# Wall clock shaped like a pocket watch, with moving gears on show

## Who it is for, and why
Buyers who furnish living rooms and studies in a vintage style want one large piece for the wall. They want a clock that looks like an oversized open pocket watch, with a crown and bow on top and gears turning behind a clear front.

## Size and volume
- 30,000 a year
- At most 400 mm wide, 450 mm high and 75 mm deep, bow included
- At most 1.5 kg with cells
- Clear front at least 250 mm across

## What it does
- Hour and minute hands show the time.
- At least eight gears turn in view, each at 1 to 5 turns a minute.
- The gears can be switched off. A jammed gear or flat display cells must not stop the time.
- It runs on AA cells (IEC LR6), with no mains lead. One set keeps the gears turning day and night for three months.
- Changing any cell, setting the time and switching the gears are done from the back, without tools.
- It is quiet enough for a living room.

## Handling and loads
- It hangs on one 4 mm wall screw, and the hanging point bears 60 N.
- People will lift it by the bow: 40 N upward.
- The bow takes a 20 N knock toward the wall.
- A thumb pushes a cell in with up to 45 N. The hands and whatever turns with them must not touch the clear front when this happens.

## Where it lives
- Dry rooms, 5 to 40 °C
- Household dust must stay off the gears and hands.
- The front is wiped often.

**Design reasoning**

## What the brief turns into

I expect about 1.35 kg, or 13 N. The 60 N hanging load is then over four times the weight, and the 40 N lift three times.

Three months is about 2,200 h. With 2,500 mAh in an AA cell, the gear drive may draw 2,500 / 2,200 = 1.1 mA. That figure settles the drive.

## Two drives, one plane of gears

| Choice | Taken | Weighed against | Why the other loses |
|---|---|---|---|
| Source of gear motion | A drive of its own | The time movement | Its minute shaft needs a 60:1 step-up to reach 1 rpm, its seconds pin has little torque, and a jam would stop the time |
| Gear drive | Clock-type brushless stepper, 0.8 mA | Small brushed gearmotor | Even at 10 mA it runs only 250 h |
| Display cells | Inside the drive's 16 mm case | Box behind the drive | A 14.5 mm cell and 1 mm wall need 15.5 mm where 6 mm is free: 77 mm deep |
| Gear layout | One plane | Two overlapping layers | These fit the depth, but need stacked gears on longer pins |
| Front case | ABS, 2.3 mm | Zinc casting, 1.2 mm | 60 × 1,005 × 1.2 mm of zinc is 0.48 kg against 0.15 kg: about 1.7 kg in all |
| Clear front | 2 mm glass, 317 g | 2 mm acrylic, about 150 g | Acrylic scratches with wiping |

The time movement sits on the hands' axis and the gear drive below it, so both can be reached from behind.

## Sharing out 67.5 mm of depth

From the wall, the drive's case runs from 6 to 22 mm and the gear plate from 30 to 32. The gears start at 33.5, and the bridge that keeps them on their pins lies at 41 to 43.3, with ornaments to 44.1. The hands and cap take 46 to 54.2, the glass 58.5 to 60.5, and the bezel ends at 67.5.

## A train that cannot lock

A 21-tooth pinion drives three gears, and the chain branches out to nine without closing a loop. All are module 1.25. Gears that do not mesh stay at least 1 mm apart.

At 5 rpm the 75-tooth gears make 5 × 21/75 = 1.4 rpm and the 25-tooth ones 4.2 rpm. Backlash is 0.35 mm and end float 0.4 mm, to allow for moulding scatter.

The gears weigh about 60 g. At friction 0.35 on 3 mm pins, 0.6 N × 0.35 × 1.5 mm = 0.3 N mm if all ran at motor speed, and they run slower. With mesh losses and lean I estimate 0.12 to 0.21 N mm, of the drive's 0.5.

## Bridge and movement share one nut

The movement's bush passes through a turret on the plate, and its nut clamps the bridge's hub onto that turret. The stack is 12 mm, the most the movement takes. Four legs, screwed from behind, hold the bridge's outer parts.

## Hands that grip but still go on

The hands' bores are 0.06 mm under their shafts. A slit through eye and collar into the blade's root lets them spring open. I estimate about 20 N to push one on.

The hour blade passes 2.9 mm over the bridge's ornaments. The blades are 1.7 mm apart, and the minute collar clears the hour tube by 0.7 mm.

## A back that opens without tools

A 71 × 154 mm opening exposes both units, their cells, the setting knob and the switch. It has no lid. It faces the wall, but that alone doesn't show that dust stays out.

A thumb on the movement's cell pushes the plate toward the glass. Ribs 14 mm deep run across the plate, and two screws beside the movement tie it to the back.

## Glass held without stress

A dial ring stands on the plate and carries the hour marks, sunk 1.2 mm deep, which saves a printing step. Six foam pads, squeezed from 3 to 2.1 mm, press the glass to the bezel. The glass has 1.6 mm of play across its diameter. Cooling from 20 to 5 °C shrinks the ABS seat by about 0.3 mm; the rest is for moulding scatter.

## A bow that can be lifted

The bow's straight ends lie in round grooves between stem foot and crown. One screw from inside the drum pulls the crown down. The crown stands 0.3 mm clear of the foot, so the screw's whole pull clamps the wire.

## Pieces and processes

At 30,000 a year, moulds and dies suit every shaped piece.

| Piece | Material | Process | What it asks of the shape |
|---|---|---|---|
| Rear case | ABS | Injection moulded | Cored pillars; a slide for the stem's holes |
| Front case | ABS | Moulded, painted | Even wall, bosses under the shoulder |
| Dial ring | ABS | Moulded | Drafted skirt, marks along the pull |
| Gear plate | ABS | Moulded | Thin ribs, cored turret |
| Bridge | ABS | Moulded, painted | Flat web, shallow relief |
| Large, holed, medium and small gears | ABS | Moulded, painted | Thin web, masked bore |
| Drive pinion | Acetal | Moulded | 21 teeth, so no undercut |
| Centre cap | Acetal | Moulded | Cored from below |
| Hands | Aluminium 5052-H32 | Progressive die, painted | 0.5 mm strip, drawn collar |
| Stem foot, crown | ABS | Moulded | Cored, grooves and flutes free to release |
| Bow | S355 steel wire | Bent, painted | One plane |
| Gear pins | C10C steel | Cold headed, knurled, blackened | One collar |

## Bought parts

- Quartz movement, 56 × 56 × 16 mm, with nut and washer
- Gear drive, 56 × 72 × 16 mm, 3 V
- Ground-edge glass, 284 × 2 mm
- Fifteen 2.9 mm tapping screws, six foam pads and three AA cells

## Order of assembly

1. Put stem foot, bow and crown on the rear case and drive the stem screw.
2. Press nine pins into the plate and screw the gear drive on from behind.
3. Load pinion and gears, then the bridge.
4. Insert the movement from behind, tighten its nut, then drive the four bridge screws.
5. Push on the hands and cap.
6. Lay the works in the rear case and drive the two tie screws.
7. Add dial ring, pads, glass and front case; drive six screws from behind.
8. Insert the cells.

## Check against the brief

- **Size:** met, 350 × 399 × 67.5 mm, within 400 × 450 × 75.
- **Mass:** met, about 1.35 kg of the 1.5 allowed.
- **Clear front:** met, 276 mm where 250 is asked, in glass that stands wiping.
- **Gears:** nine, at 1.4 to 4.2 rpm by ratio. To be tested, because the drive's speed, torque and current are what the buyer must ask for and check on a sample.
- **Three months:** 2,500 / 0.8 = 3,100 h, or 130 days. To be tested for the same reason.
- **Time independent of the gears:** met; separate drives and cells, and the gear drive has its own switch.
- **No tools:** met, but the clock must come off the wall even to switch the gears.
- **Quiet:** to be tested.
- **Hanging point:** bearing stress is 60 / (4 × 2.3) = 6.5 MPa, of about 40 for ABS. The peak at the slot's top is to be tested.
- **Lift by the bow:** 40 N on 66 mm² of thread is 0.6 MPa. The joint is to be tested.
- **Knock:** about 100 MPa in the wire, of 355. The ABS grooves are to be tested.
- **Thumb push:** I estimate that the cap moves 2.5 mm of the 4.3 mm to the glass, and that the plate gives up to 4 mm at the gear drive's cells. To be tested.
- **Dust:** to be tested. There is no gasket, the keyhole is open to the inside, and the opening in the back has no lid; a lip overlaps the case joint by 2.1 mm. If dust reaches the gears, the opening must get a lid that comes off by hand, the keyhole a closed pocket behind it, and the joint a gasket.
- **5 to 40 °C:** to be tested. At 5 °C the glass keeps about 1.3 mm of play.

Weak spots I accept:

- At the extremes of moulding scatter, backlash may run from 0.09 to 0.7 mm and end float from 0.13 to 0.53 mm, by estimate.
- The bridge's upper spoked wheel hangs on one bar and can touch a hand if the clock is dropped.
- The dial ring has 1.6 mm of play on the plate, because a closer seat of that size would not always go together.

design.py (build123d, millimetres) builds the pieces and their assembly, and ends with product, the parts list, where each made piece names the folder of its shop programs. Its other words: bodies: what moves as one, the first standing still; joins: how the copies of a body hold; joints: a tree, each at 0 in the pose drawn; flexible: thin and springy; couples: gears, screws, belts and cables; order: each copy with the way it comes from, and how far; show: about six seconds of the product at work; stands: false if it is held, hung or bolted down; mounted: what a wall, door or bench holds; yearly: how many are made in a year; spec: the ratings, loads, sizes and flows of such a product. Part 1 of 2:

FILE: design.py
"""Pocket-watch wall clock: a quartz movement for the hands, and a clock-type motor that turns nine display gears."""
from math import acos, cos, degrees, radians, sin, tan

from build123d import *


def polar(r, angle, about=(0, 0)):
    return about[0] + r * cos(radians(angle)), about[1] + r * sin(radians(angle))


# The clock's frame: origin on the hands' axis at the wall, z toward the room, 12 o'clock at +y.
CASE_R = 175
WALL = 2.3
DRAFT, BLEND = 0.75, 0.5
PILOT_D, CLEAR_D, BOSS_D = 2.3, 3.6, 6.5  # for 2.9 tapping screws

# Rear case
BACK_R = 160  # flat of the dished back
RIM_BACK, RIM_FRONT = 9, 15
DRUM_R, DRUM_FRONT = 172, 39.6
CASE_SCREWS = [polar(166, angle) for angle in range(0, 360, 60)]
PILLAR_D, PILLAR_FLOOR = 9.6, 3.3
TIE_SCREWS, TIE_Z = [(-38, 0), (51, 0)], 19  # hold the gear plate to the back on both sides of the movement
HATCH_AT, HATCH_W, HATCH_L, HATCH_H = (6.5, -48), 71, 154, 15.7  # opening to movement and motor, with a finger's room at one end of each cell
KEYHOLE_Y, KEYHOLE_D, KEYHOLE_SLOT, KEYHOLE_RISE = 135, 10, 4.5, 11  # for a 4 mm wall screw
RIB_T, RIB_H = 1.3, 4

# Front case, glass and dial ring
SHOULDER_R, SHOULDER_BACK, SHOULDER_FRONT = 172.5, 40, 43
WAIST_R, BEZEL_R, BEZEL_IN, BEZEL_TOP, OPENING_R = 160, 157.5, 142, 67.5, 138
GLASS_D, GLASS_T, GLASS_BACK = 284, 2, 58.5
GLASS_FRONT = GLASS_BACK + GLASS_T
DIAL_IN, DIAL_OUT, DIAL_T = 119, 144.6, 2.5
CUSHIONS, CUSHION_L, CUSHION_W, CUSHION_T = 6, 12, 3, 3  # foam pads that press the glass to the bezel
DIAL_FRONT, CUSHION_SEAT, CUSHION_R = GLASS_BACK - 0.7, GLASS_BACK - 0.7 * CUSHION_T, OPENING_R + 2  # the pads are squeezed by 30%
TICK_IN, TICK_OUT, TICK_NARROW, TICK_WIDE = 120, 130.5, 2.8, 5
TRACK_IN, TRACK_OUT, MARK_DEEP = 123.3, 128, 1.2
KEY_W, KEY_H = 4, 2.5  # keeps 12 o'clock under the crown

# Gear plate and bridge
PLATE_R, PLATE_BACK, PLATE_FRONT = 169.2, 30, 32
TURRET_D, TURRET_TOP, BUSH_HOLE = 21, 40.4, 8.3  # for the movement's M8 x 0.75 bush
POCKET_W = 58  # for a 56 mm quartz movement
BEAM_T, BEAM_BACK, BEAM_R = 1.4, HATCH_H + 0.3, 160  # the walls round movement and motor run on to the rim
MOTOR_FACE, MOTOR_RAILS = 22, (-50, -97)  # the motor lies on two rails and two bosses
GATE_D = 5  # the plate's sprue, on the turret
PIT_AT, PIT_D = (42.5, 29), 3  # a small round pit in the black ground
PIN_D, PIN_TIGHT, PIN_PLAY, PIN_EYE = 3, 0.03, 0.25, 3.8
PIN_SEAT, PIN_TAIL, PIN_COLLAR_D = 32.5, 5, 5.5  # a knurled tail in the plate, and a collar under the gear
BRIDGE_BACK, BRIDGE_FRONT, RELIEF = 41, 43.3, 0.8
LEGS = TOP_LEG, LEFT_LEG, RIGHT_LEG, LOW_LEG = (-51, 115.5), (-119, -30.5), (122.5, -10.5), (54.5, -118)
WHEEL_OUT, WHEEL_IN, WHEEL_HUB = 35, 27.3, 7.5
HUB_R, HUB_STEP, HUB_BORE = 13.2, 10.2, 8.2
HUB_SEAT = PLATE_BACK + 12  # the movement's nut clamps the hub to the turret: 12 is the thickest dial that it takes
ROSETTE_R = 9

# Display gears: the motor makes 5 rpm, and they 1.4 to 4.2; their friction takes half of its torque at most
MODULE, PRESSURE_ANGLE, BACKLASH = 1.25, 20, 0.35
GEAR_BACK, GEAR_T, WEB_T, END_FLOAT = 33.5, 3, 2, 0.4
GEAR_HUB_D, GEAR_HUB_H = 7, BRIDGE_BACK - GEAR_BACK - END_FLOAT
LARGE, HOLED, MEDIUM, SMALL, PINION, CREST = 75, 50, 36, 25, 21, 38  # teeth
CREST_TOP, CREST_IN = 4.8, 19.3
WINDOW_IN, WINDOW_OUT = 28, 40.5
PIP_D, PIP_IN, PIP_DEEP, PIPS_R = 3.2, 1.4, 0.4, 12.5
PINION_HUB_D, PINION_PLAY, PINION_LEAD_IN = 9.6, 0.15, 0.6  # slips on the motor's shaft; the bridge keeps it there
MOTOR_AT = (12.5, -70)  # behind the bridge's open eye
TRAIN = {  # gear: its teeth, its driver, the way it lies from that, and about how it is turned
    "lower left": (LARGE, "motor", 154.5, 8),
    "right": (LARGE, "motor", 42, -1),
    "upper left": (LARGE, "lower left", 96, 251),
    "bottom": (MEDIUM, "motor", 268, 25),
    "left": (MEDIUM, "upper left", 223, 0),
    "outer idler": (SMALL, "right", 73, 0),
    "upper right": (HOLED, "outer idler", 114.5, 43),
    "inner idler": (SMALL, "upper right", 208, 36),
    "top": (MEDIUM, "upper right", 150.5, 27),
}
TEETH, AT, TURN = {"motor": PINION}, {"motor": MOTOR_AT}, {"motor": 0}
for gear, (teeth, driver, way, about) in TRAIN.items():
    TEETH[gear], AT[gear] = teeth, polar(MODULE * (teeth + TEETH[driver]) / 2, way, AT[driver])
    meshed = way + 180 + (180 + (way - TURN[driver]) * TEETH[driver]) / teeth  # a gap faces the driver's tooth
    TURN[gear] = meshed + round((about - meshed) * teeth / 360) * 360 / teeth
PINS = [AT[gear] for gear in TRAIN]

# Hands
HAND_T, COLLAR_H, HAND_TIGHT = 0.5, 1, 0.06
SLIT_W, SLIT_R, SLIT_PAST = 0.8, 0.3, 0.5  # eye and collar are slit into the blade's root, so that a hand goes on and off with about 20 N
HOUR_L, MINUTE_L, HOUR_EYE, MINUTE_EYE = 79, 104, 13, 11
HOUR_Z, MINUTE_Z, CAP_Z = 47, 49.2, 50.2
MINUTES_PAST = 10 * 60 + 9.5
CAP_D, CAP_H, CAP_TIGHT = 8, 4, 0.1

# Stem foot, crown and bow: heights above the drum
STEM_Z = 29.5
SEAT_W, SEAT_T = 24, 3.3  # the drum is thickened under the stem
SEAT_Y = DRUM_R - SEAT_T - (STEM_Z - 1) * tan(radians(DRAFT))
FOOT_R, FOOT_BASE, FOOT_TOP = 13.8, 1.2, 8.8
PEG_X, PEG_D = 6.5, 3  # two pegs bear a twist of the crown
NECK_R, CROWN_R, CROWN_BASE, CROWN_TOP, FLUTES = 10.75, 13.8, 20.5, 32, 12
WIRE_D, BOW_TOP = 3.5, 50.5
BOW_BENDS = [(55, 25), (16.5, 150), (6, -40)]  # radius and angle, from the top down one side
BOW_END = 13.5  # the straight ends lie in round grooves between foot and crown
BOW_TIP, heading = (0, BOW_TOP), 0
for radius, angle in BOW_BENDS:
    BOW_TIP = polar(2 * radius * sin(radians(abs(angle) / 2)), heading - angle / 2, BOW_TIP)
    heading -= angle
BOW_TIP, BOW_SLOPE = polar(BOW_END, heading, BOW_TIP), heading + 180
NECK_BASE = FOOT_TOP + 0.3  # the crown stands on the wire alone, so that the stem's screw clamps the bow

# AA cells
CELL_D, CELL_L = 14.3, 50.3
CONTACT_T, CONTACT_PRESS = 0.3, 0.04
MOVEMENT_BAY = Location((0, -19, -0.8), (180, 0, 0))
MOTOR_BAYS = [MOVEMENT_BAY, Location((0, -35, -0.8), (180, 0, 180))]


def lean(height):
    return abs(height) * tan(radians(DRAFT))


def turned(*outline, rounded=0):
    """A round body from its (r, z) outline."""
    with BuildPart() as body:
        with BuildSketch(Plane.XZ):
            Polygon(*outline, align=None)
            if rounded:
                fillet([corner for corner in vertices() if corner.X > 1], rounded)
        revolve(axis=Axis.Z)
    return body.part


def post(d, root, tip):
    """A round boss or core, d across at its root, drafted toward its tip."""
    return turned((0, root), (d / 2, root), (d / 2 - lean(tip - root), tip), (0, tip))


def pad(length, width, corner, root, tip):
    """A rectangular boss or core, drafted likewise."""
    with BuildPart() as body:
        with BuildSketch(Plane.XY.offset(root)):
            RectangleRounded(length, width, corner)
        extrude(amount=tip - root, taper=DRAFT)
    return body.part


def rims(z):
    """The whole circles at height z of the piece in hand."""
    return edges().filter_by(GeomType.CIRCLE).filter_by(lambda edge: edge.is_closed).filter_by_position(Axis.Z, z - 0.01, z + 0.01)


def make_rear_case():
    bore = DRUM_R - WALL
    pillars = ((CASE_SCREWS, PLATE_BACK), (TIE_SCREWS, TIE_Z))
    with BuildPart() as case:
        add(turned((0, 0), (BACK_R, 0), (DRUM_R - 1, RIM_FRONT - WALL), (CASE_R - 2.2, RIM_FRONT - WALL), (CASE_R - 2.1, RIM_BACK),
                   (CASE_R - 0.1, RIM_BACK), (CASE_R, RIM_FRONT), (DRUM_R + 0.2, RIM_FRONT), (DRUM_R - 0.1, DRUM_FRONT),
                   (bore + 0.2, DRUM_FRONT), (bore - 0.1, RIM_FRONT - 0.5), (BACK_R - 1.1, WALL), (0, WALL), rounded=0.6))
        with BuildPart(mode=Mode.PRIVATE) as inside:  # pillars for the screws, their ribs, and the stem's seat
            for screws, top in pillars:
                with Locations(*screws):
                    add(post(PILLAR_D + 2 * lean(top), 0, top))
            with PolarLocations(91, len(CASE_SCREWS)):
                add(pad(142, RIB_T + 0.1, 0.3, 1, WALL + RIB_H))
            with Locations((0, SEAT_Y + 3)):
                add(pad(SEAT_W, 6, 1, 1, DRUM_FRONT - 3))
            add(turned((0, 1), (BACK_R - 0.5, 1), (DRUM_R - 1, RIM_FRONT - 1), (DRUM_R - 1, DRUM_FRONT), (0, DRUM_FRONT)), mode=Mode.INTERSECT)
        add(inside.part)
        for screws, top in pillars:
            with Locations(*screws):
                add(post(BOSS_D + 2 * lean(top - PILLAR_FLOOR) + 0.3, 0, top - PILLAR_FLOOR), mode=Mode.SUBTRACT)
                add(post(CLEAR_D + 0.1, top - PILLAR_FLOOR, top), mode=Mode.SUBTRACT)
        with Locations(HATCH_AT):  # hatch
            add(pad(HATCH_W + 4.4, HATCH_L + 4.4, 5, 0, HATCH_H))
            add(pad(HATCH_W + 0.4, HATCH_L + 0.4, 3, 0, HATCH_H), mode=Mode.SUBTRACT)
        with BuildSketch():  # keyhole
            with Locations((0, KEYHOLE_Y)):
                Circle(KEYHOLE_D / 2)
                SlotCenterPoint((0, KEYHOLE_RISE / 2), (0, KEYHOLE_RISE), KEYHOLE_SLOT)
        extrude(amount=WALL, mode=Mode.SUBTRACT)
        with BuildSketch(Plane.XZ.offset(-DRUM_R)):  # holes for the stem's screw and pegs
            with Locations((0, STEM_Z)):
                Circle(CLEAR_D / 2)
            with Locations((-PEG_X, STEM_Z), (PEG_X, STEM_Z)):
                Circle(PEG_D / 2 + 0.1)
        extrude(amount=SEAT_T + 1, both=True, mode=Mode.SUBTRACT)
    return case.part


def make_front_case():
    lip, under, root = DRUM_R - WALL - 0.7, SHOULDER_FRONT - WALL - 0.3, SHOULDER_FRONT - 0.6
    with BuildPart() as case:
        with BuildSketch(Plane.XZ):
            with BuildLine():
                edge = Line((OPENING_R, GLASS_FRONT), (OPENING_R + 0.1, GLASS_FRONT + 1.2))
                bead = ThreePointArc(edge @ 1, (OPENING_R + 1.6, GLASS_FRONT + 2.5), (BEZEL_IN - 1, GLASS_FRONT + 2))
                groove = Polyline(bead @ 1, (BEZEL_IN - 0.3, GLASS_FRONT + 2), (BEZEL_IN, BEZEL_TOP - 2.3))
                bezel = ThreePointArc(groove @ 1, (BEZEL_IN + 7, BEZEL_TOP), (BEZEL_R, BEZEL_TOP - 4))
                waist = Polyline(bezel @ 1, (WAIST_R - 0.5, root), (WAIST_R + 0.5, root))
                shoulder = ThreePointArc(waist @ 1, (WAIST_R + 6, SHOULDER_FRONT), (SHOULDER_R - 0.9, SHOULDER_BACK + 2.2))
                brim = RadiusArc(shoulder @ 1, (SHOULDER_R - 0.05, SHOULDER_BACK + 1.2), 1.2)
                inside = Polyline(brim @ 1, (SHOULDER_R, SHOULDER_BACK), (lip, SHOULDER_BACK), (lip - 0.1, SHOULDER_BACK - 2.5), (lip - 1.4, SHOULDER_BACK - 2.5),  # locating lip
                                  (lip - 1.5, under), (WAIST_R - 1.5, under), (WAIST_R - 2.9, root), (BEZEL_R - WALL, BEZEL_TOP - 5))
                vault = ThreePointArc(inside @ 1, (BEZEL_IN + 7, BEZEL_TOP - WALL), (BEZEL_IN + WALL, BEZEL_TOP - 3.6))
                Polyline(vault @ 1, (BEZEL_IN + 2, GLASS_FRONT), edge @ 0)
            make_face()
        revolve(axis=Axis.Z)
        with Locations(*CASE_SCREWS):
            add(post(BOSS_D, under + 0.5, PLATE_FRONT))
            add(post(PILOT_D + 0.1, PLATE_FRONT, under), mode=Mode.SUBTRACT)
    return case.part


def make_dial_ring():
    """Spaces the glass from the gear plate, and carries the black border with the hour marks."""
    foot, top, seat = DIAL_OUT + 0.5, GLASS_FRONT - 0.2, GLASS_D / 2 + 0.8
    with BuildPart() as ring:
        add(turned((DIAL_IN, DIAL_FRONT), (seat, DIAL_FRONT), (seat + 0.1, top), (DIAL_OUT, top), (foot, PLATE_FRONT),
                   (foot - 2, PLATE_FRONT), (DIAL_OUT - 2, DIAL_FRONT - DIAL_T), (DIAL_IN + 0.1, DIAL_FRONT - DIAL_T)))
        fillet(rims(DIAL_FRONT - DIAL_T).sort_by(SortBy.RADIUS)[-1], 1)
        with BuildPart(mode=Mode.SUBTRACT):  # the marks are moulded into the ring instead of printed on the glass
            add(turned((TRACK_IN, DIAL_FRONT), (TRACK_OUT, DIAL_FRONT), ((TRACK_IN + TRACK_OUT) / 2, DIAL_FRONT - MARK_DEEP)))
            for gap, first in ((TICK_WIDE + 3.5, 0), (1.2, 15)):
                with Locations((0, 0, DIAL_FRONT)), PolarLocations(TRACK_IN, 12, start_angle=first):
                    Box(20, gap, 4, mode=Mode.SUBTRACT)
            for x, width in ((TICK_IN, TICK_NARROW), (TICK_OUT, TICK_WIDE)):
                with BuildSketch(Plane.YZ.offset(x)):
                    Polygon((-width / 2, DIAL_FRONT), (0, DIAL_FRONT - MARK_DEEP), (width / 2, DIAL_FRONT), align=None)
            tick = loft(ruled=True, mode=Mode.PRIVATE)
            with PolarLocations(0, 12):
                add(tick)
        with BuildSketch(Plane.XY.offset(CUSHION_SEAT)):  # seats of the foam pads
            with PolarLocations(CUSHION_R, CUSHIONS):
                RectangleRounded(CUSHION_W + 0.8, CUSHION_L + 1, 0.4)
        extrude(amount=DIAL_FRONT - CUSHION_SEAT, mode=Mode.SUBTRACT)
        with Locations((0, DIAL_OUT, PLATE_FRONT)):
            Box(KEY_W + 0.4, 8, 2 * KEY_H + 0.6, mode=Mode.SUBTRACT)
    return ring.part


def make_gear_plate():
    floor = PIN_SEAT - PIN_TAIL - 0.3
    (x, y), half_w, half_l = HATCH_AT, (HATCH_W + BEAM_T) / 2, (HATCH_L + BEAM_T) / 2
    with BuildPart() as plate:
        with BuildSketch(Plane.XY.offset(PLATE_BACK)):
            Circle(PLATE_R)
            with Locations((0, PLATE_R)):
                Rectangle(SEAT_W + 2, 8, mode=Mode.SUBTRACT)  # clears the stem's seat and screw
            for screw in CASE_SCREWS:  # open slots take up a difference in shrinkage
                SlotCenterPoint(Vector(screw) * 1.02, screw, CLEAR_D, mode=Mode.SUBTRACT)
        extrude(amount=PLATE_FRONT - PLATE_BACK)
        with BuildSketch(Plane.XY.offset(PLATE_FRONT)):  # seat and key of the dial ring
            Circle(DIAL_OUT - 2.3)
            Circle(DIAL_OUT - 2.3 - RIB_T, mode=Mode.SUBTRACT)
            with Locations((0, DIAL_OUT - 0.5)):
                Rectangle(KEY_W, 5)
        extrude(amount=KEY_H)
        for gear in AT:  # rings behind the rims keep the gears from tilting out of mesh; the pinion runs on its own
            rest, top = MODULE * TEETH[gear] / 2 - 3, GEAR_BACK - END_FLOAT * (gear != "motor")
            with Locations(AT[gear]):
                add(turned((rest, PLATE_FRONT), (rest - 0.1, top), (rest - RIB_T + 0.1, top), (rest - RIB_T, PLATE_FRONT)))
        with BuildPart(mode=Mode.PRIVATE) as beams:  # the upper two cross walls keep the movement from turning
            with Locations((x - half_w, 0), (x + half_w, 0)):
                add(pad(BEAM_T, 2 * BEAM_R, 0.3, PLATE_BACK, BEAM_BACK))
            with Locations((0, y + half_l)):
                add(pad(2 * BEAM_R, BEAM_T, 0.3, PLATE_BACK, BEAM_BACK))
            for levels, back in (((-(POCKET_W + BEAM_T) / 2, y - half_l), BEAM_BACK), (MOTOR_RAILS, MOTOR_FACE)):
                with Locations(*[(x, level) for level in levels]):
                    add(pad(2 * half_w, BEAM_T, 0.3, PLATE_BACK, back))
            add(turned((0, PLATE_BACK), (BEAM_R, PLATE_BACK), (BEAM_R - 0.5, PLATE_BACK - 2), (BEAM_R - 25, BEAM_BACK), (0, BEAM_BACK)), mode=Mode.INTERSECT)
        add(beams.part)
        for screws, end in ((TIE_SCREWS, TIE_Z), (MOTOR_SCREWS, MOTOR_FACE)):
            with Locations(*screws):
                add(post(BOSS_D, PLATE_BACK, end))
                add(post(PILOT_D + 0.1, end, PLATE_BACK), mode=Mode.SUBTRACT)
        add(post(TURRET_D, PLATE_FRONT, TURRET_TOP))
        fillet(rims(PLATE_FRONT).sort_by_distance((0, 0, PLATE_FRONT))[0], 2 * BLEND)
        add(post(TURRET_D - 4, PLATE_BACK, TURRET_TOP - 2), mode=Mode.SUBTRACT)
        add(post(BUSH_HOLE + 3.6, TURRET_TOP - 2, PLATE_BACK))  # the nut clamps through this sleeve
        add(post(BUSH_HOLE + 2 * lean(TURRET_TOP - PLATE_BACK), PLATE_BACK, TURRET_TOP), mode=Mode.SUBTRACT)
        with Locations(*PINS):
            add(post(BOSS_D, PLATE_FRONT, PIN_SEAT))
            add(post(BOSS_D, PLATE_BACK, floor - 1.3))
        with BuildSketch(Plane.XY.offset(floor)):
            with Locations(*PINS):
                Circle((PIN_D - PIN_TIGHT) / 2)
        extrude(amount=PIN_SEAT - floor, mode=Mode.SUBTRACT)
        with Locations(PIT_AT):
            add(post(PIT_D, PLATE_FRONT, PLATE_FRONT - PIP_DEEP), mode=Mode.SUBTRACT)
        with BuildSketch(Plane.XY.offset(PLATE_BACK)):
            with Locations(*LEGS):
                Circle(CLEAR_D / 2)
            with Locations(MOTOR_AT):
                Circle(MOTOR_BUSH / 2 + 0.1)  # centres the motor
        extrude(amount=PLATE_FRONT - PLATE_BACK, mode=Mode.SUBTRACT)
    return plate.part

def make_bridge():
    """The skeleton with its two spoked wheels: it keeps the gears on their pins, and so the pins in the plate."""
    wheels = {AT["upper left"]: 26, AT["lower left"]: 8}  # angle of the first spoke
    rosettes = {AT["inner idler"]: 55, AT["outer idler"]: 80, AT["right"]: 45, AT["bottom"]: 55}  # angle of the cross
    hexagons = [AT["top"], AT["upper right"]]
    bars = [  # width, then the way
        (11, TOP_LEG, LEFT_LEG), (10, TOP_LEG, (14.5, 46.5)), (9.7, (-118, -29), (-23, 3)), (8.7, (-118.5, -32), (9, -109.5)),
        (6.2, (-23, 86.5), *hexagons, AT["outer idler"]), (7.7, AT["inner idler"], AT["upper right"]),
        (11, AT["inner idler"], (74, 32)), (7.2, (14, 48), (55.5, -27)), (9.6, AT["outer idler"], AT["right"]),
        (7.7, (78, 33.5), RIGHT_LEG, (107.5, -43), (96.5, -44), (85.5, -60.5), (86.5, -74), LOW_LEG),
        (8.8, (LOW_LEG[0], -30), LOW_LEG), (10, AT["bottom"], LOW_LEG)]
    webs = [
        [(3, 11.5), (7.5, 6.5), (27, 19.5), (20, 42), (11.5, 43), (16, 33.5)],
        [(-25, -2), (-11, -4.5), (-10, 1), (-20, 7.8), (-24, 7.8)],
        [(1, -10), (7, -64), (19.5, -64), (9.5, -8)],
        [(7, -77), (1.5, -104), (18, -103), (15.5, -77)],
        [(20, -68.5), (19, -76), (52, -78), (52, -57)]]
    with BuildPart() as bridge:
        with BuildSketch(Plane.XY.offset(BRIDGE_BACK)):
            for width, *way in bars:
                for start, end in zip(way, way[1:]):
                    SlotCenterPoint((Vector(start) + Vector(end)) / 2, end, width)
            for web in webs:
                Polygon(*web, align=None)
            Circle(HUB_R)
            with Locations(MOTOR_AT):
                Circle(10)
                Circle(4, mode=Mode.SUBTRACT)
            with Locations(*LEGS):
                Circle(7.5)
            with Locations((48.5, -67.5)):
                RegularPolygon(4.2, 5, rotation=180, mode=Mode.SUBTRACT)
            for centre, angle in wheels.items():
                with Locations(centre):
                    Circle(WHEEL_OUT)
                    Circle(WHEEL_IN, mode=Mode.SUBTRACT)
                    Circle(WHEEL_HUB)
                    with PolarLocations(0, 3, start_angle=angle):
                        Polygon((0, -4.8), (WHEEL_IN + 1, -2.6), (WHEEL_IN + 1, 2.6), (0, 4.8), align=None)
            with Locations(*rosettes):
                Circle(ROSETTE_R)
            with Locations(*hexagons):
                RegularPolygon(ROSETTE_R, 6, rotation=30)
        extrude(amount=BRIDGE_FRONT - BRIDGE_BACK)
        with BuildSketch(Plane.XY.offset(BRIDGE_FRONT)):  # raised ornaments
            with Locations(*wheels):
                Circle(WHEEL_OUT - 1)
                Circle(WHEEL_IN + 1, mode=Mode.SUBTRACT)
                Circle(WHEEL_HUB - 1)
                Circle(4, mode=Mode.SUBTRACT)
            for centre, angle in rosettes.items():
                with Locations(Location(centre, angle)):
                    Circle(ROSETTE_R - 1.5)
                    Rectangle(2 * ROSETTE_R, 1, mode=Mode.SUBTRACT)
                    Rectangle(1, 2 * ROSETTE_R, mode=Mode.SUBTRACT)
            with Locations(*hexagons):
                RegularPolygon(ROSETTE_R - 1.3, 6, rotation=30)
            with Locations(*rosettes, *hexagons):
                Circle(2.6, mode=Mode.SUBTRACT)
        extrude(amount=RELIEF)
        with BuildSketch(Plane.XY.offset(TURRET_TOP)):  # stands on the turret, and is notched over the stub of its sprue
            Circle(HUB_STEP)
            Rectangle(HUB_R, GATE_D + 1, align=(Align.MIN, Align.CENTER), mode=Mode.SUBTRACT)
        extrude(amount=BRIDGE_BACK - TURRET_TOP)
        add(post(2 * HUB_STEP, BRIDGE_FRONT, BRIDGE_FRONT - RELIEF), mode=Mode.SUBTRACT)
        with Locations((0, 0, BRIDGE_FRONT)):
            CounterBoreHole(BUSH_HOLE / 2, HUB_BORE, BRIDGE_FRONT - HUB_SEAT)
        with Locations(*[(*pin, BRIDGE_FRONT) for pin in PINS]):
            Hole(PIN_EYE / 2)
        with Locations(*LEGS):
            add(post(BOSS_D, BRIDGE_BACK, PLATE_FRONT))
            add(post(PILOT_D + 0.1, PLATE_FRONT, BRIDGE_BACK), mode=Mode.SUBTRACT)
        fillet(rims(BRIDGE_BACK).filter_by(lambda root: abs(root.radius - BOSS_D / 2) < 0.01), BLEND)
    return bridge.part


def toothed(teeth):
    """A disc with involute teeth, the first on +x."""
    pitch = MODULE * teeth / 2
    base, root, tip = pitch * cos(radians(PRESSURE_ANGLE)), pitch - 1.25 * MODULE, pitch + MODULE

    def flank(r, side):
        roll = [tan(acos(base / max(at, base))) - acos(base / max(at, base)) for at in (pitch, r)]
        return polar(r, side * (90 / teeth + degrees(roll[0] - roll[1] - BACKLASH / 4 / pitch)))

    start = max(root, base)
    with BuildLine() as tooth:
        for side in (-1, 1):
            ThreePointArc(flank(start, side), flank(pitch, side), flank(tip, side))
            if root < base:
                Line(flank(root, side), flank(base, side))
        Line(flank(tip, -1), flank(tip, 1))
        Line(flank(root, 1), Vector(flank(root, -1)).rotate(Axis.Z, 360 / teeth))
    return Face(Wire([edge.rotate(Axis.Z, 360 * k / teeth) for k in range(teeth) for edge in tooth.edges()]))


def pips(r, start):
    """Three small rings, sunk in a gear's web."""
    with BuildPart() as rings:
        with BuildSketch(Plane.XY.offset(WEB_T)):
            with PolarLocations(r, 3, start_angle=start):
                Circle(PIP_D / 2)
                Circle(PIP_IN / 2, mode=Mode.SUBTRACT)
        extrude(amount=-PIP_DEEP)
    return rings.part


def plain_gear(teeth, rim_r, holes=0, hole_d=0, holes_r=0, pips_at=0):
    with BuildPart() as gear:
        extrude(toothed(teeth), GEAR_T, dir=(0, 0, 1))
        add(post(2 * rim_r, GEAR_T, WEB_T), mode=Mode.SUBTRACT)
        add(post(GEAR_HUB_D, WEB_T, GEAR_HUB_H))
        fillet(rims(WEB_T), BLEND)
        Hole((PIN_D + PIN_PLAY) / 2)
        if holes:
            with PolarLocations(holes_r, holes):
                Hole(hole_d / 2)
        if pips_at:
            add(pips(PIPS_R, pips_at), mode=Mode.SUBTRACT)
    return gear.part


def make_large_gear():
    """A windowed gear with a smaller, idle one moulded on its face."""
    with BuildPart() as gear:
        add(plain_gear(LARGE, WINDOW_OUT + 1.7))
        with BuildSketch():
            with BuildLine():
                Polyline(polar(WINDOW_OUT, 11), polar(WINDOW_IN, 11), polar(WINDOW_IN, -11), polar(WINDOW_OUT, -11))
                RadiusArc(polar(WINDOW_OUT, -11), polar(WINDOW_OUT, 11), -WINDOW_OUT)
            make_face()
            fillet(vertices(), 1.8)
        window = extrude(amount=GEAR_T, mode=Mode.PRIVATE)
        with PolarLocations(0, 9):
            add(window, mode=Mode.SUBTRACT)
        extrude(toothed(CREST).moved(Pos(Z=WEB_T)), CREST_TOP - WEB_T, dir=(0, 0, 1))
        recess, hollow = post(2 * CREST_IN, CREST_TOP, CREST_TOP - 1), post(2 * CREST_IN + 1, 0, CREST_TOP - 1 - WEB_T)
        add([recess, hollow], mode=Mode.SUBTRACT)  # cored from behind
        add([post(GEAR_HUB_D, WEB_T, GEAR_HUB_H), post(GEAR_HUB_D, WEB_T, 0)])
        fillet(rims(CREST_TOP - 1) + rims(CREST_TOP - 1 - WEB_T), BLEND)
        Hole((PIN_D + PIN_PLAY) / 2)
        with PolarLocations(13.2, 5, start_angle=29):
            Hole(7.5 / 2)
        add(pips(27.5, 100), mode=Mode.SUBTRACT)
    return gear.part


def make_holed_gear():
    return plain_gear(HOLED, 27, 6, 12.5, 17.3, pips_at=90)


def make_medium_gear():
    return plain_gear(MEDIUM, 18.5, 6, 7.5, 11.5, pips_at=30)


def make_small_gear():
    return plain_gear(SMALL, 11.8, 5, 4, 7.8)


def make_drive_pinion():
    with BuildPart() as pinion:
        add([plain_gear(PINION, 9.3), post(PINION_HUB_D, 0, GEAR_HUB_H)])
        with BuildSketch():  # D bore for the motor's 3 mm shaft
            Circle((MOTOR_SHAFT + PINION_PLAY) / 2)
            with Locations((0, MOTOR_FLAT - (MOTOR_SHAFT - PINION_PLAY) / 2)):
                Rectangle(4, 2, align=(Align.CENTER, Align.MIN), mode=Mode.SUBTRACT)
        extrude(amount=GEAR_HUB_H, mode=Mode.SUBTRACT)
        chamfer(faces().sort_by(Axis.Z)[0].inner_wires()[0].edges(), PINION_LEAD_IN)
    return pinion.part


def make_gear_pin():
    r, collar, top = PIN_D / 2, GEAR_BACK - PIN_SEAT, BRIDGE_FRONT - PIN_SEAT
    with BuildPart() as pin:
        add(turned((0, -PIN_TAIL), (r, -PIN_TAIL), (r, 0), (PIN_COLLAR_D / 2, 0), (PIN_COLLAR_D / 2, collar), (r, collar), (r, top), (0, top)))
        fillet(rims(-PIN_TAIL) + rims(top) + edges().filter_by(GeomType.CIRCLE).group_by(SortBy.RADIUS)[-1], 0.3)
    return pin.part


def hand(eye_d, shaft_d, stations, bulbs):
    """Along +x. stations: (x, width) of its blade; bulbs: (x, length, width) of its beads and spade."""
    bore = shaft_d - HAND_TIGHT
    with BuildPart() as blade:
        with BuildSketch():
            Circle(eye_d / 2)
            Polygon(*[(x, -w / 2) for x, w in stations], *[(x, w / 2) for x, w in stations[::-1]], align=None)
            for x, length, width in bulbs:
                with Locations((x, 0)):
                    Ellipse(length / 2, width / 2)
        extrude(amount=HAND_T)
        Cylinder((bore + HAND_T) / 2, COLLAR_H, align=(Align.CENTER, Align.CENTER, Align.MAX))  # drawn collar
        Hole(bore / 2)
        with BuildSketch():
            RectangleRounded(eye_d + 2 * SLIT_PAST, SLIT_W, SLIT_R)
        extrude(amount=COLLAR_H, both=True, mode=Mode.SUBTRACT)
    return blade.part


def make_hour_hand():
    return hand(HOUR_EYE, CLOCK_MOVEMENT_HOUR, [(0, 3.8), (22, 3), (26, 2.4), (36, 2.4), (39.5, 13.6), (47, 5.5), (53, 1.8), (HOUR_L, 1.2)], [(23, 3, 5.6), (36.5, 16, 15.4)])


def make_minute_hand():
    return hand(MINUTE_EYE, CLOCK_MOVEMENT_MINUTE, [(0, 3.4), (36, 2.4), (57, 1.8), (61, 7.6), (69, 3.4), (75, 1.6), (MINUTE_L, 1.2)], [(32, 3, 4), (38, 2.6, 6), (58, 15, 8.6)])


def make_centre_cap():
    with BuildPart() as cap:
        with BuildSketch(Plane.XZ):
            with BuildLine():
                Polyline((0, CAP_H), (0, 0), (CAP_D / 2, 0), (CAP_D / 2 - 0.1, CAP_H / 2))
                TangentArc((0, CAP_H), (CAP_D / 2 - 0.1, CAP_H / 2), tangent=(1, 0))
            make_face()
        revolve(axis=Axis.Z)
        add(turned((1.5, 0), (2.8, 0), (2.7, 1.6), (1.6, 1.6)), mode=Mode.SUBTRACT)
        with BuildSketch():  # three flats grip the movement's centre pin, whose tip keeps the cap off the minute hand
            RegularPolygon((CLOCK_MOVEMENT_SECOND - CAP_TIGHT) / 2, 3, major_radius=False)
            fillet(vertices(), 0.2)
        extrude(amount=PLATE_BACK + CLOCK_MOVEMENT_S - CAP_Z, mode=Mode.SUBTRACT)
    return cap.part


def bow_seat(side):
    """Round grooves for the bow's two ends: under them, open upward (-1), or over them, open downward (1)."""
    r, deep = WIRE_D / 2, -side * BOW_END
    with BuildPart() as seat:
        with BuildSketch(Plane((BOW_TIP[0], 0, BOW_TIP[1]), x_dir=(0, 1, 0), z_dir=Vector(1, 0).rotate(Axis.Y, -BOW_SLOPE))):
            with BuildLine():
                ThreePointArc((-r, 0), (0, side * r), (r, 0))
                Polyline((r, 0), (r + 2 * lean(deep), deep), (-r - 2 * lean(deep), deep), (-r, 0))
            make_face()
        extrude(amount=BOW_END)
        mirror(about=Plane.YZ)
    return seat.part


def make_stem_foot():
    deck, keel, low = FOOT_TOP - 1.8, WIRE_D + 4, -1
    with BuildPart() as foot:
        with BuildSketch(Plane.XZ):
            with BuildLine():
                Polyline((NECK_R + 0.7, FOOT_TOP), (0, FOOT_TOP), (0, deck), (NECK_R - 0.4, deck), (FOOT_R - 2.4, 4.5), (FOOT_R - 2.2, low),
                         (FOOT_R - 0.4, low), (FOOT_R, FOOT_BASE))
                ThreePointArc((FOOT_R, FOOT_BASE), (FOOT_R - 0.6, 5), (NECK_R + 0.7, FOOT_TOP))
            make_face()
        revolve(axis=Axis.Z)
        with BuildPart(mode=Mode.PRIVATE) as channel:  # carries the bow's grooves and the screw's pull
            add(pad(2 * FOOT_R, keel, 1, deck, low))
            add(turned((0, low), (PEG_X + 2, low), (PEG_X + 2.1, 1.5), (FOOT_R - 1.3, 5), (NECK_R + 0.3, deck), (0, deck)), mode=Mode.INTERSECT)
        add(channel.part)
        with Locations(Location((0, STEM_Z, -DRUM_R), (90, 0, 0))):  # skirt and channel sit on the drum, clear of the shoulder
            add(turned((0, RIM_FRONT), (DRUM_R + 0.2, RIM_FRONT), (DRUM_R - 0.1, DRUM_FRONT), (SHOULDER_R + 0.5, DRUM_FRONT),
                       (SHOULDER_R + 0.5, SHOULDER_FRONT + 2), (0, SHOULDER_FRONT + 2)), mode=Mode.SUBTRACT)
        with GridLocations(2 * PEG_X, 0, 2, 1):
            add(post(PEG_D, 1, -2.5))
        add([bow_seat(-1), post(CLEAR_D, low, FOOT_TOP)], mode=Mode.SUBTRACT)
    return foot.part


def make_crown():
    brow, ceiling = CROWN_TOP - 4, CROWN_TOP - 2.6
    with BuildPart() as crown:
        with BuildSketch(Plane.XZ):
            with BuildLine():
                Polyline((0, CROWN_TOP), (0, ceiling), (BOSS_D / 2, ceiling), (NECK_R - 2.1, brow - 0.3), (NECK_R - 1.8, NECK_BASE), (NECK_R - 0.15, NECK_BASE),
                         (NECK_R, CROWN_BASE), (CROWN_R, CROWN_BASE), (CROWN_R - 0.9, brow))
                RadiusArc((CROWN_R - 0.9, brow), (CROWN_R - 2.3, brow + 1.3), -1.8)
                TangentArc((0, CROWN_TOP), (CROWN_R - 2.3, brow + 1.3), tangent=(1, 0))
            make_face()
        revolve(axis=Axis.Z)
        with Locations((0, 0, CROWN_BASE)), PolarLocations(CROWN_R + 1.3, FLUTES, start_angle=180 / FLUTES), Locations(Rot(0, -7, 0)):
            Cylinder(2.2, 24, mode=Mode.SUBTRACT)
        add(post(BOSS_D - 0.1, ceiling, NECK_BASE))
        jaws = BOW_TIP[1] + WIRE_D - 1
        add(pad(2 * NECK_R - 2, 2.4, 0.5, ceiling, jaws))  # reaches into the foot's grooves and presses on the bow's ends
        add([post(BOSS_D - 1, jaws, NECK_BASE), post(PILOT_D + 0.1, NECK_BASE, ceiling), bow_seat(1)], mode=Mode.SUBTRACT)
    return crown.part


def make_bow():
    with BuildPart() as bow:
        with BuildLine() as way:
            at, along = Vector(0, BOW_TOP), Vector(1, 0)
            for radius, angle in BOW_BENDS:
                arc = JernArc(at, along, radius, -angle)
                at, along = arc @ 1, arc % 1
            Line(at, BOW_TIP)
        with BuildSketch(Plane.YZ):
            with Locations((BOW_TOP, 0)):
                Circle(WIRE_D / 2)
        sweep(path=way.wire())
        mirror(about=Plane.YZ)
    return bow.part


def make_glass():
    with BuildPart() as glass:
        Cylinder(GLASS_D / 2, GLASS_T, align=(Align.CENTER, Align.CENTER, Align.MIN))
    return glass.part


def make_foam_pad():
    with BuildPart() as cushion:
        Box(CUSHION_W, CUSHION_L, CUSHION_T, align=(Align.CENTER, Align.CENTER, Align.MIN))
    return cushion.part


def make_cell():  # IEC LR6
    r, shoulder = CELL_D / 2, CELL_L - 1.2
    return turned((0, 0), (r - 0.4, 0), (r, 0.5), (r, shoulder - 0.5), (r - 0.4, shoulder), (2.55, shoulder), (2.55, CELL_L), (0, CELL_L))


def make_cell_contacts():
    """The two spring leaves that grip a cell in the movement or the motor."""
    with BuildPart() as contacts:
        with Locations((0, 0, -0.6)), GridLocations(CELL_L + CONTACT_T - 2 * CONTACT_PRESS, 0, 2, 1):
            Box(CONTACT_T, 6, 11.6, align=(Align.CENTER, Align.CENTER, Align.MIN))
    return contacts.part


def make_screw(d, length, head_d, head_h, point):
    with BuildPart() as screw:
        add(turned((0, -length), (d / 2 - point / 2, -length), (d / 2, point - length), (d / 2, 0), (head_d / 2, 0),
                   (head_d / 2, 0.55 * head_h), (head_d / 3, head_h), (0, head_h)))
        with Locations((0, 0, head_h)), PolarLocations(0, 2, angular_range=180):
            Box(head_d / 2, head_d / 8, head_h, mode=Mode.SUBTRACT)
    return screw.part


# Bought units; their cell contacts are plain leaves in slots
CLOCK_MOVEMENT_W = 56  # body width and height
CLOCK_MOVEMENT_DEEP = 16  # depth behind the dial, setting knob included
CLOCK_MOVEMENT_BUSH = 8  # bush thread, fine
CLOCK_MOVEMENT_THREAD = 15  # bush length in front of the body
CLOCK_MOVEMENT_S = 22  # shaft length over all, in front of the body
CLOCK_MOVEMENT_HOUR = 5  # hour hand's seat, diameter
CLOCK_MOVEMENT_MINUTE = 3.5  # minute hand's seat, diameter
CLOCK_MOVEMENT_SECOND = 1  # second hand's pin, diameter


def make_clock_movement_body():
    top, bottom = [(Align.CENTER, Align.CENTER, a) for a in (Align.MAX, Align.MIN)]
    with BuildPart() as body:
        Box(CLOCK_MOVEMENT_W, CLOCK_MOVEMENT_W, CLOCK_MOVEMENT_DEEP - 1, align=top)
        fillet(edges().filter_by(Axis.Z), 4)
        chamfer(faces().sort_by(Axis.Z)[0].edges(), 0.6)
        with Locations((0, 9 - CLOCK_MOVEMENT_W / 2, -0.8)):  # bay for the AA cell, open at the back
            Box(52.4, 14.8, CLOCK_MOVEMENT_DEEP, align=top, mode=Mode.SUBTRACT)
        add(MOVEMENT_BAY * make_cell_contacts(), mode=Mode.SUBTRACT)
        with Locations((0, CLOCK_MOVEMENT_W / 2 - 5, 1 - CLOCK_MOVEMENT_DEEP)):  # slot to hang the clock on a nail
            Box(12, 4, 8, mode=Mode.SUBTRACT)
        with Locations((12, 9, -CLOCK_MOVEMENT_DEEP)):  # setting knob in its recess
            Cylinder(8, 2.5, align=bottom, mode=Mode.SUBTRACT)
            Cylinder(7.2, 3, align=bottom)
            with PolarLocations(7.2, 18):
                Cylinder(0.6, 2.5, align=bottom, mode=Mode.SUBTRACT)
        Cylinder(CLOCK_MOVEMENT_BUSH / 2, CLOCK_MOVEMENT_THREAD, align=bottom)
        with Locations((0, 0, CLOCK_MOVEMENT_THREAD)):
            Cylinder(CLOCK_MOVEMENT_HOUR / 2 + 0.2, CLOCK_MOVEMENT_THREAD + 4, align=top, mode=Mode.SUBTRACT)
    return body.part


def clock_movement_helper(outer, bore, tip):
    with BuildPart() as tube:
        with BuildSketch(Plane.XY.offset(-3)):
            Circle(outer / 2)
            Circle(bore / 2, mode=Mode.SUBTRACT)
        extrude(amount=tip + 3)
    return tube.part


def make_clock_movement_hour_shaft():
    return clock_movement_helper(CLOCK_MOVEMENT_HOUR, CLOCK_MOVEMENT_MINUTE + 0.2, CLOCK_MOVEMENT_S - 4.5)


def make_clock_movement_minute_shaft():
    return clock_movement_helper(CLOCK_MOVEMENT_MINUTE, CLOCK_MOVEMENT_SECOND + 0.2, CLOCK_MOVEMENT_S - 2.3)


def make_clock_movement_second_shaft():
    with BuildPart() as pin:
        with Locations((0, 0, -3)):
            Cylinder(CLOCK_MOVEMENT_SECOND / 2, CLOCK_MOVEMENT_S + 3, align=(Align.CENTER, Align.CENTER, Align.MIN))
    return pin.part


CLOCK_NUT_M = 8  # thread, fine, as on the movement's bush
CLOCK_NUT_AF = 11  # width across flats
CLOCK_NUT_T = 2  # nut thickness
CLOCK_NUT_WASHER = 14  # washer diameter
CLOCK_NUT_WASHER_T = 0.5  # washer thickness


def make_clock_nut_washer():
    with BuildPart() as washer:
        with BuildSketch():
            Circle(CLOCK_NUT_WASHER / 2)
            Circle(CLOCK_NUT_M / 2 + 0.15, mode=Mode.SUBTRACT)
        extrude(amount=CLOCK_NUT_WASHER_T)
    return washer.part


def make_clock_nut_nut():
    with BuildPart() as nut:
        with BuildSketch(Plane.XY.offset(CLOCK_NUT_WASHER_T)):
            RegularPolygon(CLOCK_NUT_AF / 2, 6, major_radius=False)
            Circle(CLOCK_NUT_M / 2, mode=Mode.SUBTRACT)  # the thread, at its major diameter
        extrude(amount=CLOCK_NUT_T)
    return nut.part


MOTOR_W, MOTOR_L, MOTOR_DEEP = 56, 72, 16
MOTOR_BUSH, MOTOR_BUSH_L = 8, 10
MOTOR_SHAFT, MOTOR_FLAT, MOTOR_SHAFT_L = 3, 2.5, 18
MOTOR_MID, MOTOR_EARS, MOTOR_EAR_T = (MOTOR_W - MOTOR_L) / 2, 82, 2.5  # the case's middle below the shaft; its two ears, centre to centre
MOTOR_SCREWS = [(MOTOR_AT[0], MOTOR_AT[1] + MOTOR_MID + side * MOTOR_EARS / 2) for side in (-1, 1)]
SWITCH_AT, SWITCH_TRAVEL = (-15, 12, -MOTOR_DEEP), 3


def make_gear_motor():
    top, bottom = [(Align.CENTER, Align.CENTER, a) for a in (Align.MAX, Align.MIN)]
    with BuildPart() as motor:
        with BuildSketch():
            with Locations((0, MOTOR_MID)):
                SlotCenterToCenter(MOTOR_EARS, 9, rotation=90)
                with GridLocations(0, MOTOR_EARS, 1, 2):
                    Circle(CLEAR_D / 2, mode=Mode.SUBTRACT)
        extrude(amount=-MOTOR_EAR_T)
        with BuildSketch():
            with Locations((0, MOTOR_MID)):
                RectangleRounded(MOTOR_W, MOTOR_L, 4)
        extrude(amount=-MOTOR_DEEP)
        with Locations(*MOTOR_BAYS):  # open at the back, with low walls for a finger to reach the cells
            Box(52.4, 14.8, MOTOR_DEEP, align=bottom, mode=Mode.SUBTRACT)
            add(make_cell_contacts(), mode=Mode.SUBTRACT)
        with Locations((0, MOTOR_MID - 20, -10)):
            Box(MOTOR_W, 32.8, MOTOR_DEEP, align=top, mode=Mode.SUBTRACT)
        Cylinder(MOTOR_BUSH / 2, MOTOR_BUSH_L, align=bottom)
        Cylinder(MOTOR_SHAFT / 2 + 0.03, 2 * MOTOR_BUSH_L, mode=Mode.SUBTRACT)
        with Locations(SWITCH_AT), Locations((0, -SWITCH_TRAVEL / 2)):
            Box(3.6, 5 + SWITCH_TRAVEL, 1, align=bottom, mode=Mode.SUBTRACT)
            with Locations((0, 0, 1)):
                Box(6.2, 12.2 + SWITCH_TRAVEL, 1.2, align=bottom, mode=Mode.SUBTRACT)
    return motor.part


def make_motor_shaft():
    with BuildPart() as shaft:
        r = MOTOR_SHAFT / 2
        add(turned((0, -MOTOR_BUSH_L), (r, -MOTOR_BUSH_L), (r, MOTOR_SHAFT_L - 0.5), (r - 0.5, MOTOR_SHAFT_L), (0, MOTOR_SHAFT_L)))
        with Locations((0, MOTOR_FLAT - r, MOTOR_BUSH_L + 0.5)):
            Box(MOTOR_SHAFT, MOTOR_SHAFT, MOTOR_SHAFT_L, align=(Align.CENTER, Align.MIN, Align.MIN), mode=Mode.SUBTRACT)
    return shaft.part


def make_switch_knob():
    with BuildPart() as knob:
        Box(3.4, 4.8, 3)
        with Locations((0, 0, 1.6)):
            Box(6, 12, 1)
    return knob.part


CLOCK = Location((0, 0, CASE_R), (90, 0, 0))

STEM = Location((0, -STEM_Z, CASE_R + DRUM_R))


def place(at=(0, 0), z=0, turn=0, flipped=False):
    return CLOCK * Location((*at, z), (0, 0, turn)) * Rot(180 * flipped, 0, 0)


def spot(at, z):
    return list(place(at, z).position)


if __name__ == "__main__":
    large, medium, small = make_large_gear(), make_medium_gear(), make_small_gear()
    pin, cell, contacts, cushion = make_gear_pin(), make_cell(), make_cell_contacts(), make_foam_pad()
    short_screw, case_screw, stem_screw = [make_screw(2.9, length, 5.5, 2.4, 2.3) for length in (9.5, 13, 22)]
    on = {gear: place(AT[gear], GEAR_BACK, TURN[gear]) for gear in AT}
    movement, motor = place(z=PLATE_BACK), place(MOTOR_AT, MOTOR_FACE)
    bays = [movement * MOVEMENT_BAY, *[motor * bay for bay in MOTOR_BAYS]]
    assembly = Compound(children=[
        CLOCK * make_rear_case(),  # Rear case-1
        CLOCK * make_front_case(),  # Front case-1
        CLOCK * make_dial_ring(),  # Dial ring-1
        place(z=GLASS_BACK) * make_glass(),  # Glass-1
        *[place(z=CUSHION_SEAT) * at * cushion for at in PolarLocations(CUSHION_R, CUSHIONS)],  # Foam pad
        CLOCK * make_gear_plate(),  # Gear plate-1
        CLOCK * make_bridge(),  # Bridge-1
        *[place(at, PIN_SEAT) * pin for at in PINS],  # Gear pin
        *[on[gear] * large for gear in TRAIN if TEETH[gear] == LARGE],  # Large gear
        *[on[gear] * medium for gear in TRAIN if TEETH[gear] == MEDIUM],  # Medium gear
        *[on[gear] * small for gear in TRAIN if TEETH[gear] == SMALL],  # Small gear
        on["upper right"] * make_holed_gear(),  # Holed gear-1
        on["motor"] * make_drive_pinion(),  # Drive pinion-1
        motor * make_gear_motor(),  # Gear motor-1
        motor * make_motor_shaft(),  # Motor shaft-1
        motor * Pos(SWITCH_AT) * make_switch_knob(),  # Switch knob-1
        *[place(at, MOTOR_FACE - MOTOR_EAR_T, flipped=True) * short_screw for at in MOTOR_SCREWS],  # Motor screw
        movement * make_clock_movement_body(),  # Movement-1
        movement * make_clock_movement_hour_shaft(),  # Hour shaft-1
        movement * make_clock_movement_minute_shaft(),  # Minute shaft-1
        movement * make_clock_movement_second_shaft(),  # Second shaft-1
        place(z=HUB_SEAT) * make_clock_nut_washer(),  # Movement washer-1
        place(z=HUB_SEAT) * make_clock_nut_nut(),  # Movement nut-1
        place(z=HOUR_Z, turn=90 - MINUTES_PAST / 2) * make_hour_hand(),  # Hour hand-1
        place(z=MINUTE_Z, turn=90 - MINUTES_PAST * 6) * make_minute_hand(),  # Minute hand-1
        place(z=CAP_Z) * make_centre_cap(),  # Centre cap-1
        bays[0] * contacts,  # Movement contacts-1
        *[bay * contacts for bay in bays[1:]],  # Motor contacts
        *[bay * Location((-CELL_L / 2, 0, CELL_D / 2), (0, 90, 0)) * cell for bay in bays],  # Cell
        STEM * make_stem_foot(),  # Stem foot-1
        STEM * make_crown(),  # Crown-1
        STEM * Rot(90, 0, 0) * make_bow(),  # Bow-1
        STEM * Location((0, 0, -SEAT_T), (180, 0, 0)) * stem_screw,  # Stem screw-1
        *[place(at, PLATE_BACK - PILLAR_FLOOR, flipped=True) * case_screw for at in CASE_SCREWS],  # Case screw
        *[place(at, TIE_Z - PILLAR_FLOOR, flipped=True) * case_screw for at in TIE_SCREWS],  # Tie screw
        *[place(at, PLATE_BACK, flipped=True) * short_screw for at in LEGS],  # Bridge screw
    ])

KINDS = {LARGE: "Large gear", HOLED: "Holed gear", MEDIUM: "Medium gear", SMALL: "Small gear", PINION: "Drive pinion"}
COPY = {gear: f"{KINDS[teeth]}-{[other for other in TEETH if TEETH[other] == teeth].index(gear) + 1}" for gear, teeth in TEETH.items()}
GEAR_PINS = [f"Gear pin-{k + 1}" for k in range(len(PINS))]
FOAM_PADS = [f"Foam pad-{k + 1}" for k in range(CUSHIONS)]
FRONT, BEHIND, ABOVE, BELOW = [0, -1, 0], [0, 1, 0], [0, 0, 1], [0, 0, -1]
MOVEMENT = "quartz clock movement 56 x 56 x 16, shaft 22, dial to 12"
NUT = "clock movement nut M8 x 0.75, 11 across flats, 2 thick, washer"
MOTOR = "rotary quartz movement for gear clocks 56 x 72 x 16, brushless, with two screw ears, switch and bay for 2 x AA, 3 V, 0.8 mA, 5 rpm, 0.5 N mm"
GEAR_FINISH = "#a9aaad paint"


def made(name, material, finish):
    return {name: {"folder": name.lower().replace(" ", "_"), "material": material, "finish": finish}}


product = {
    "name": "Pocket-watch wall clock with turning gears",
    "yearly": 30000,
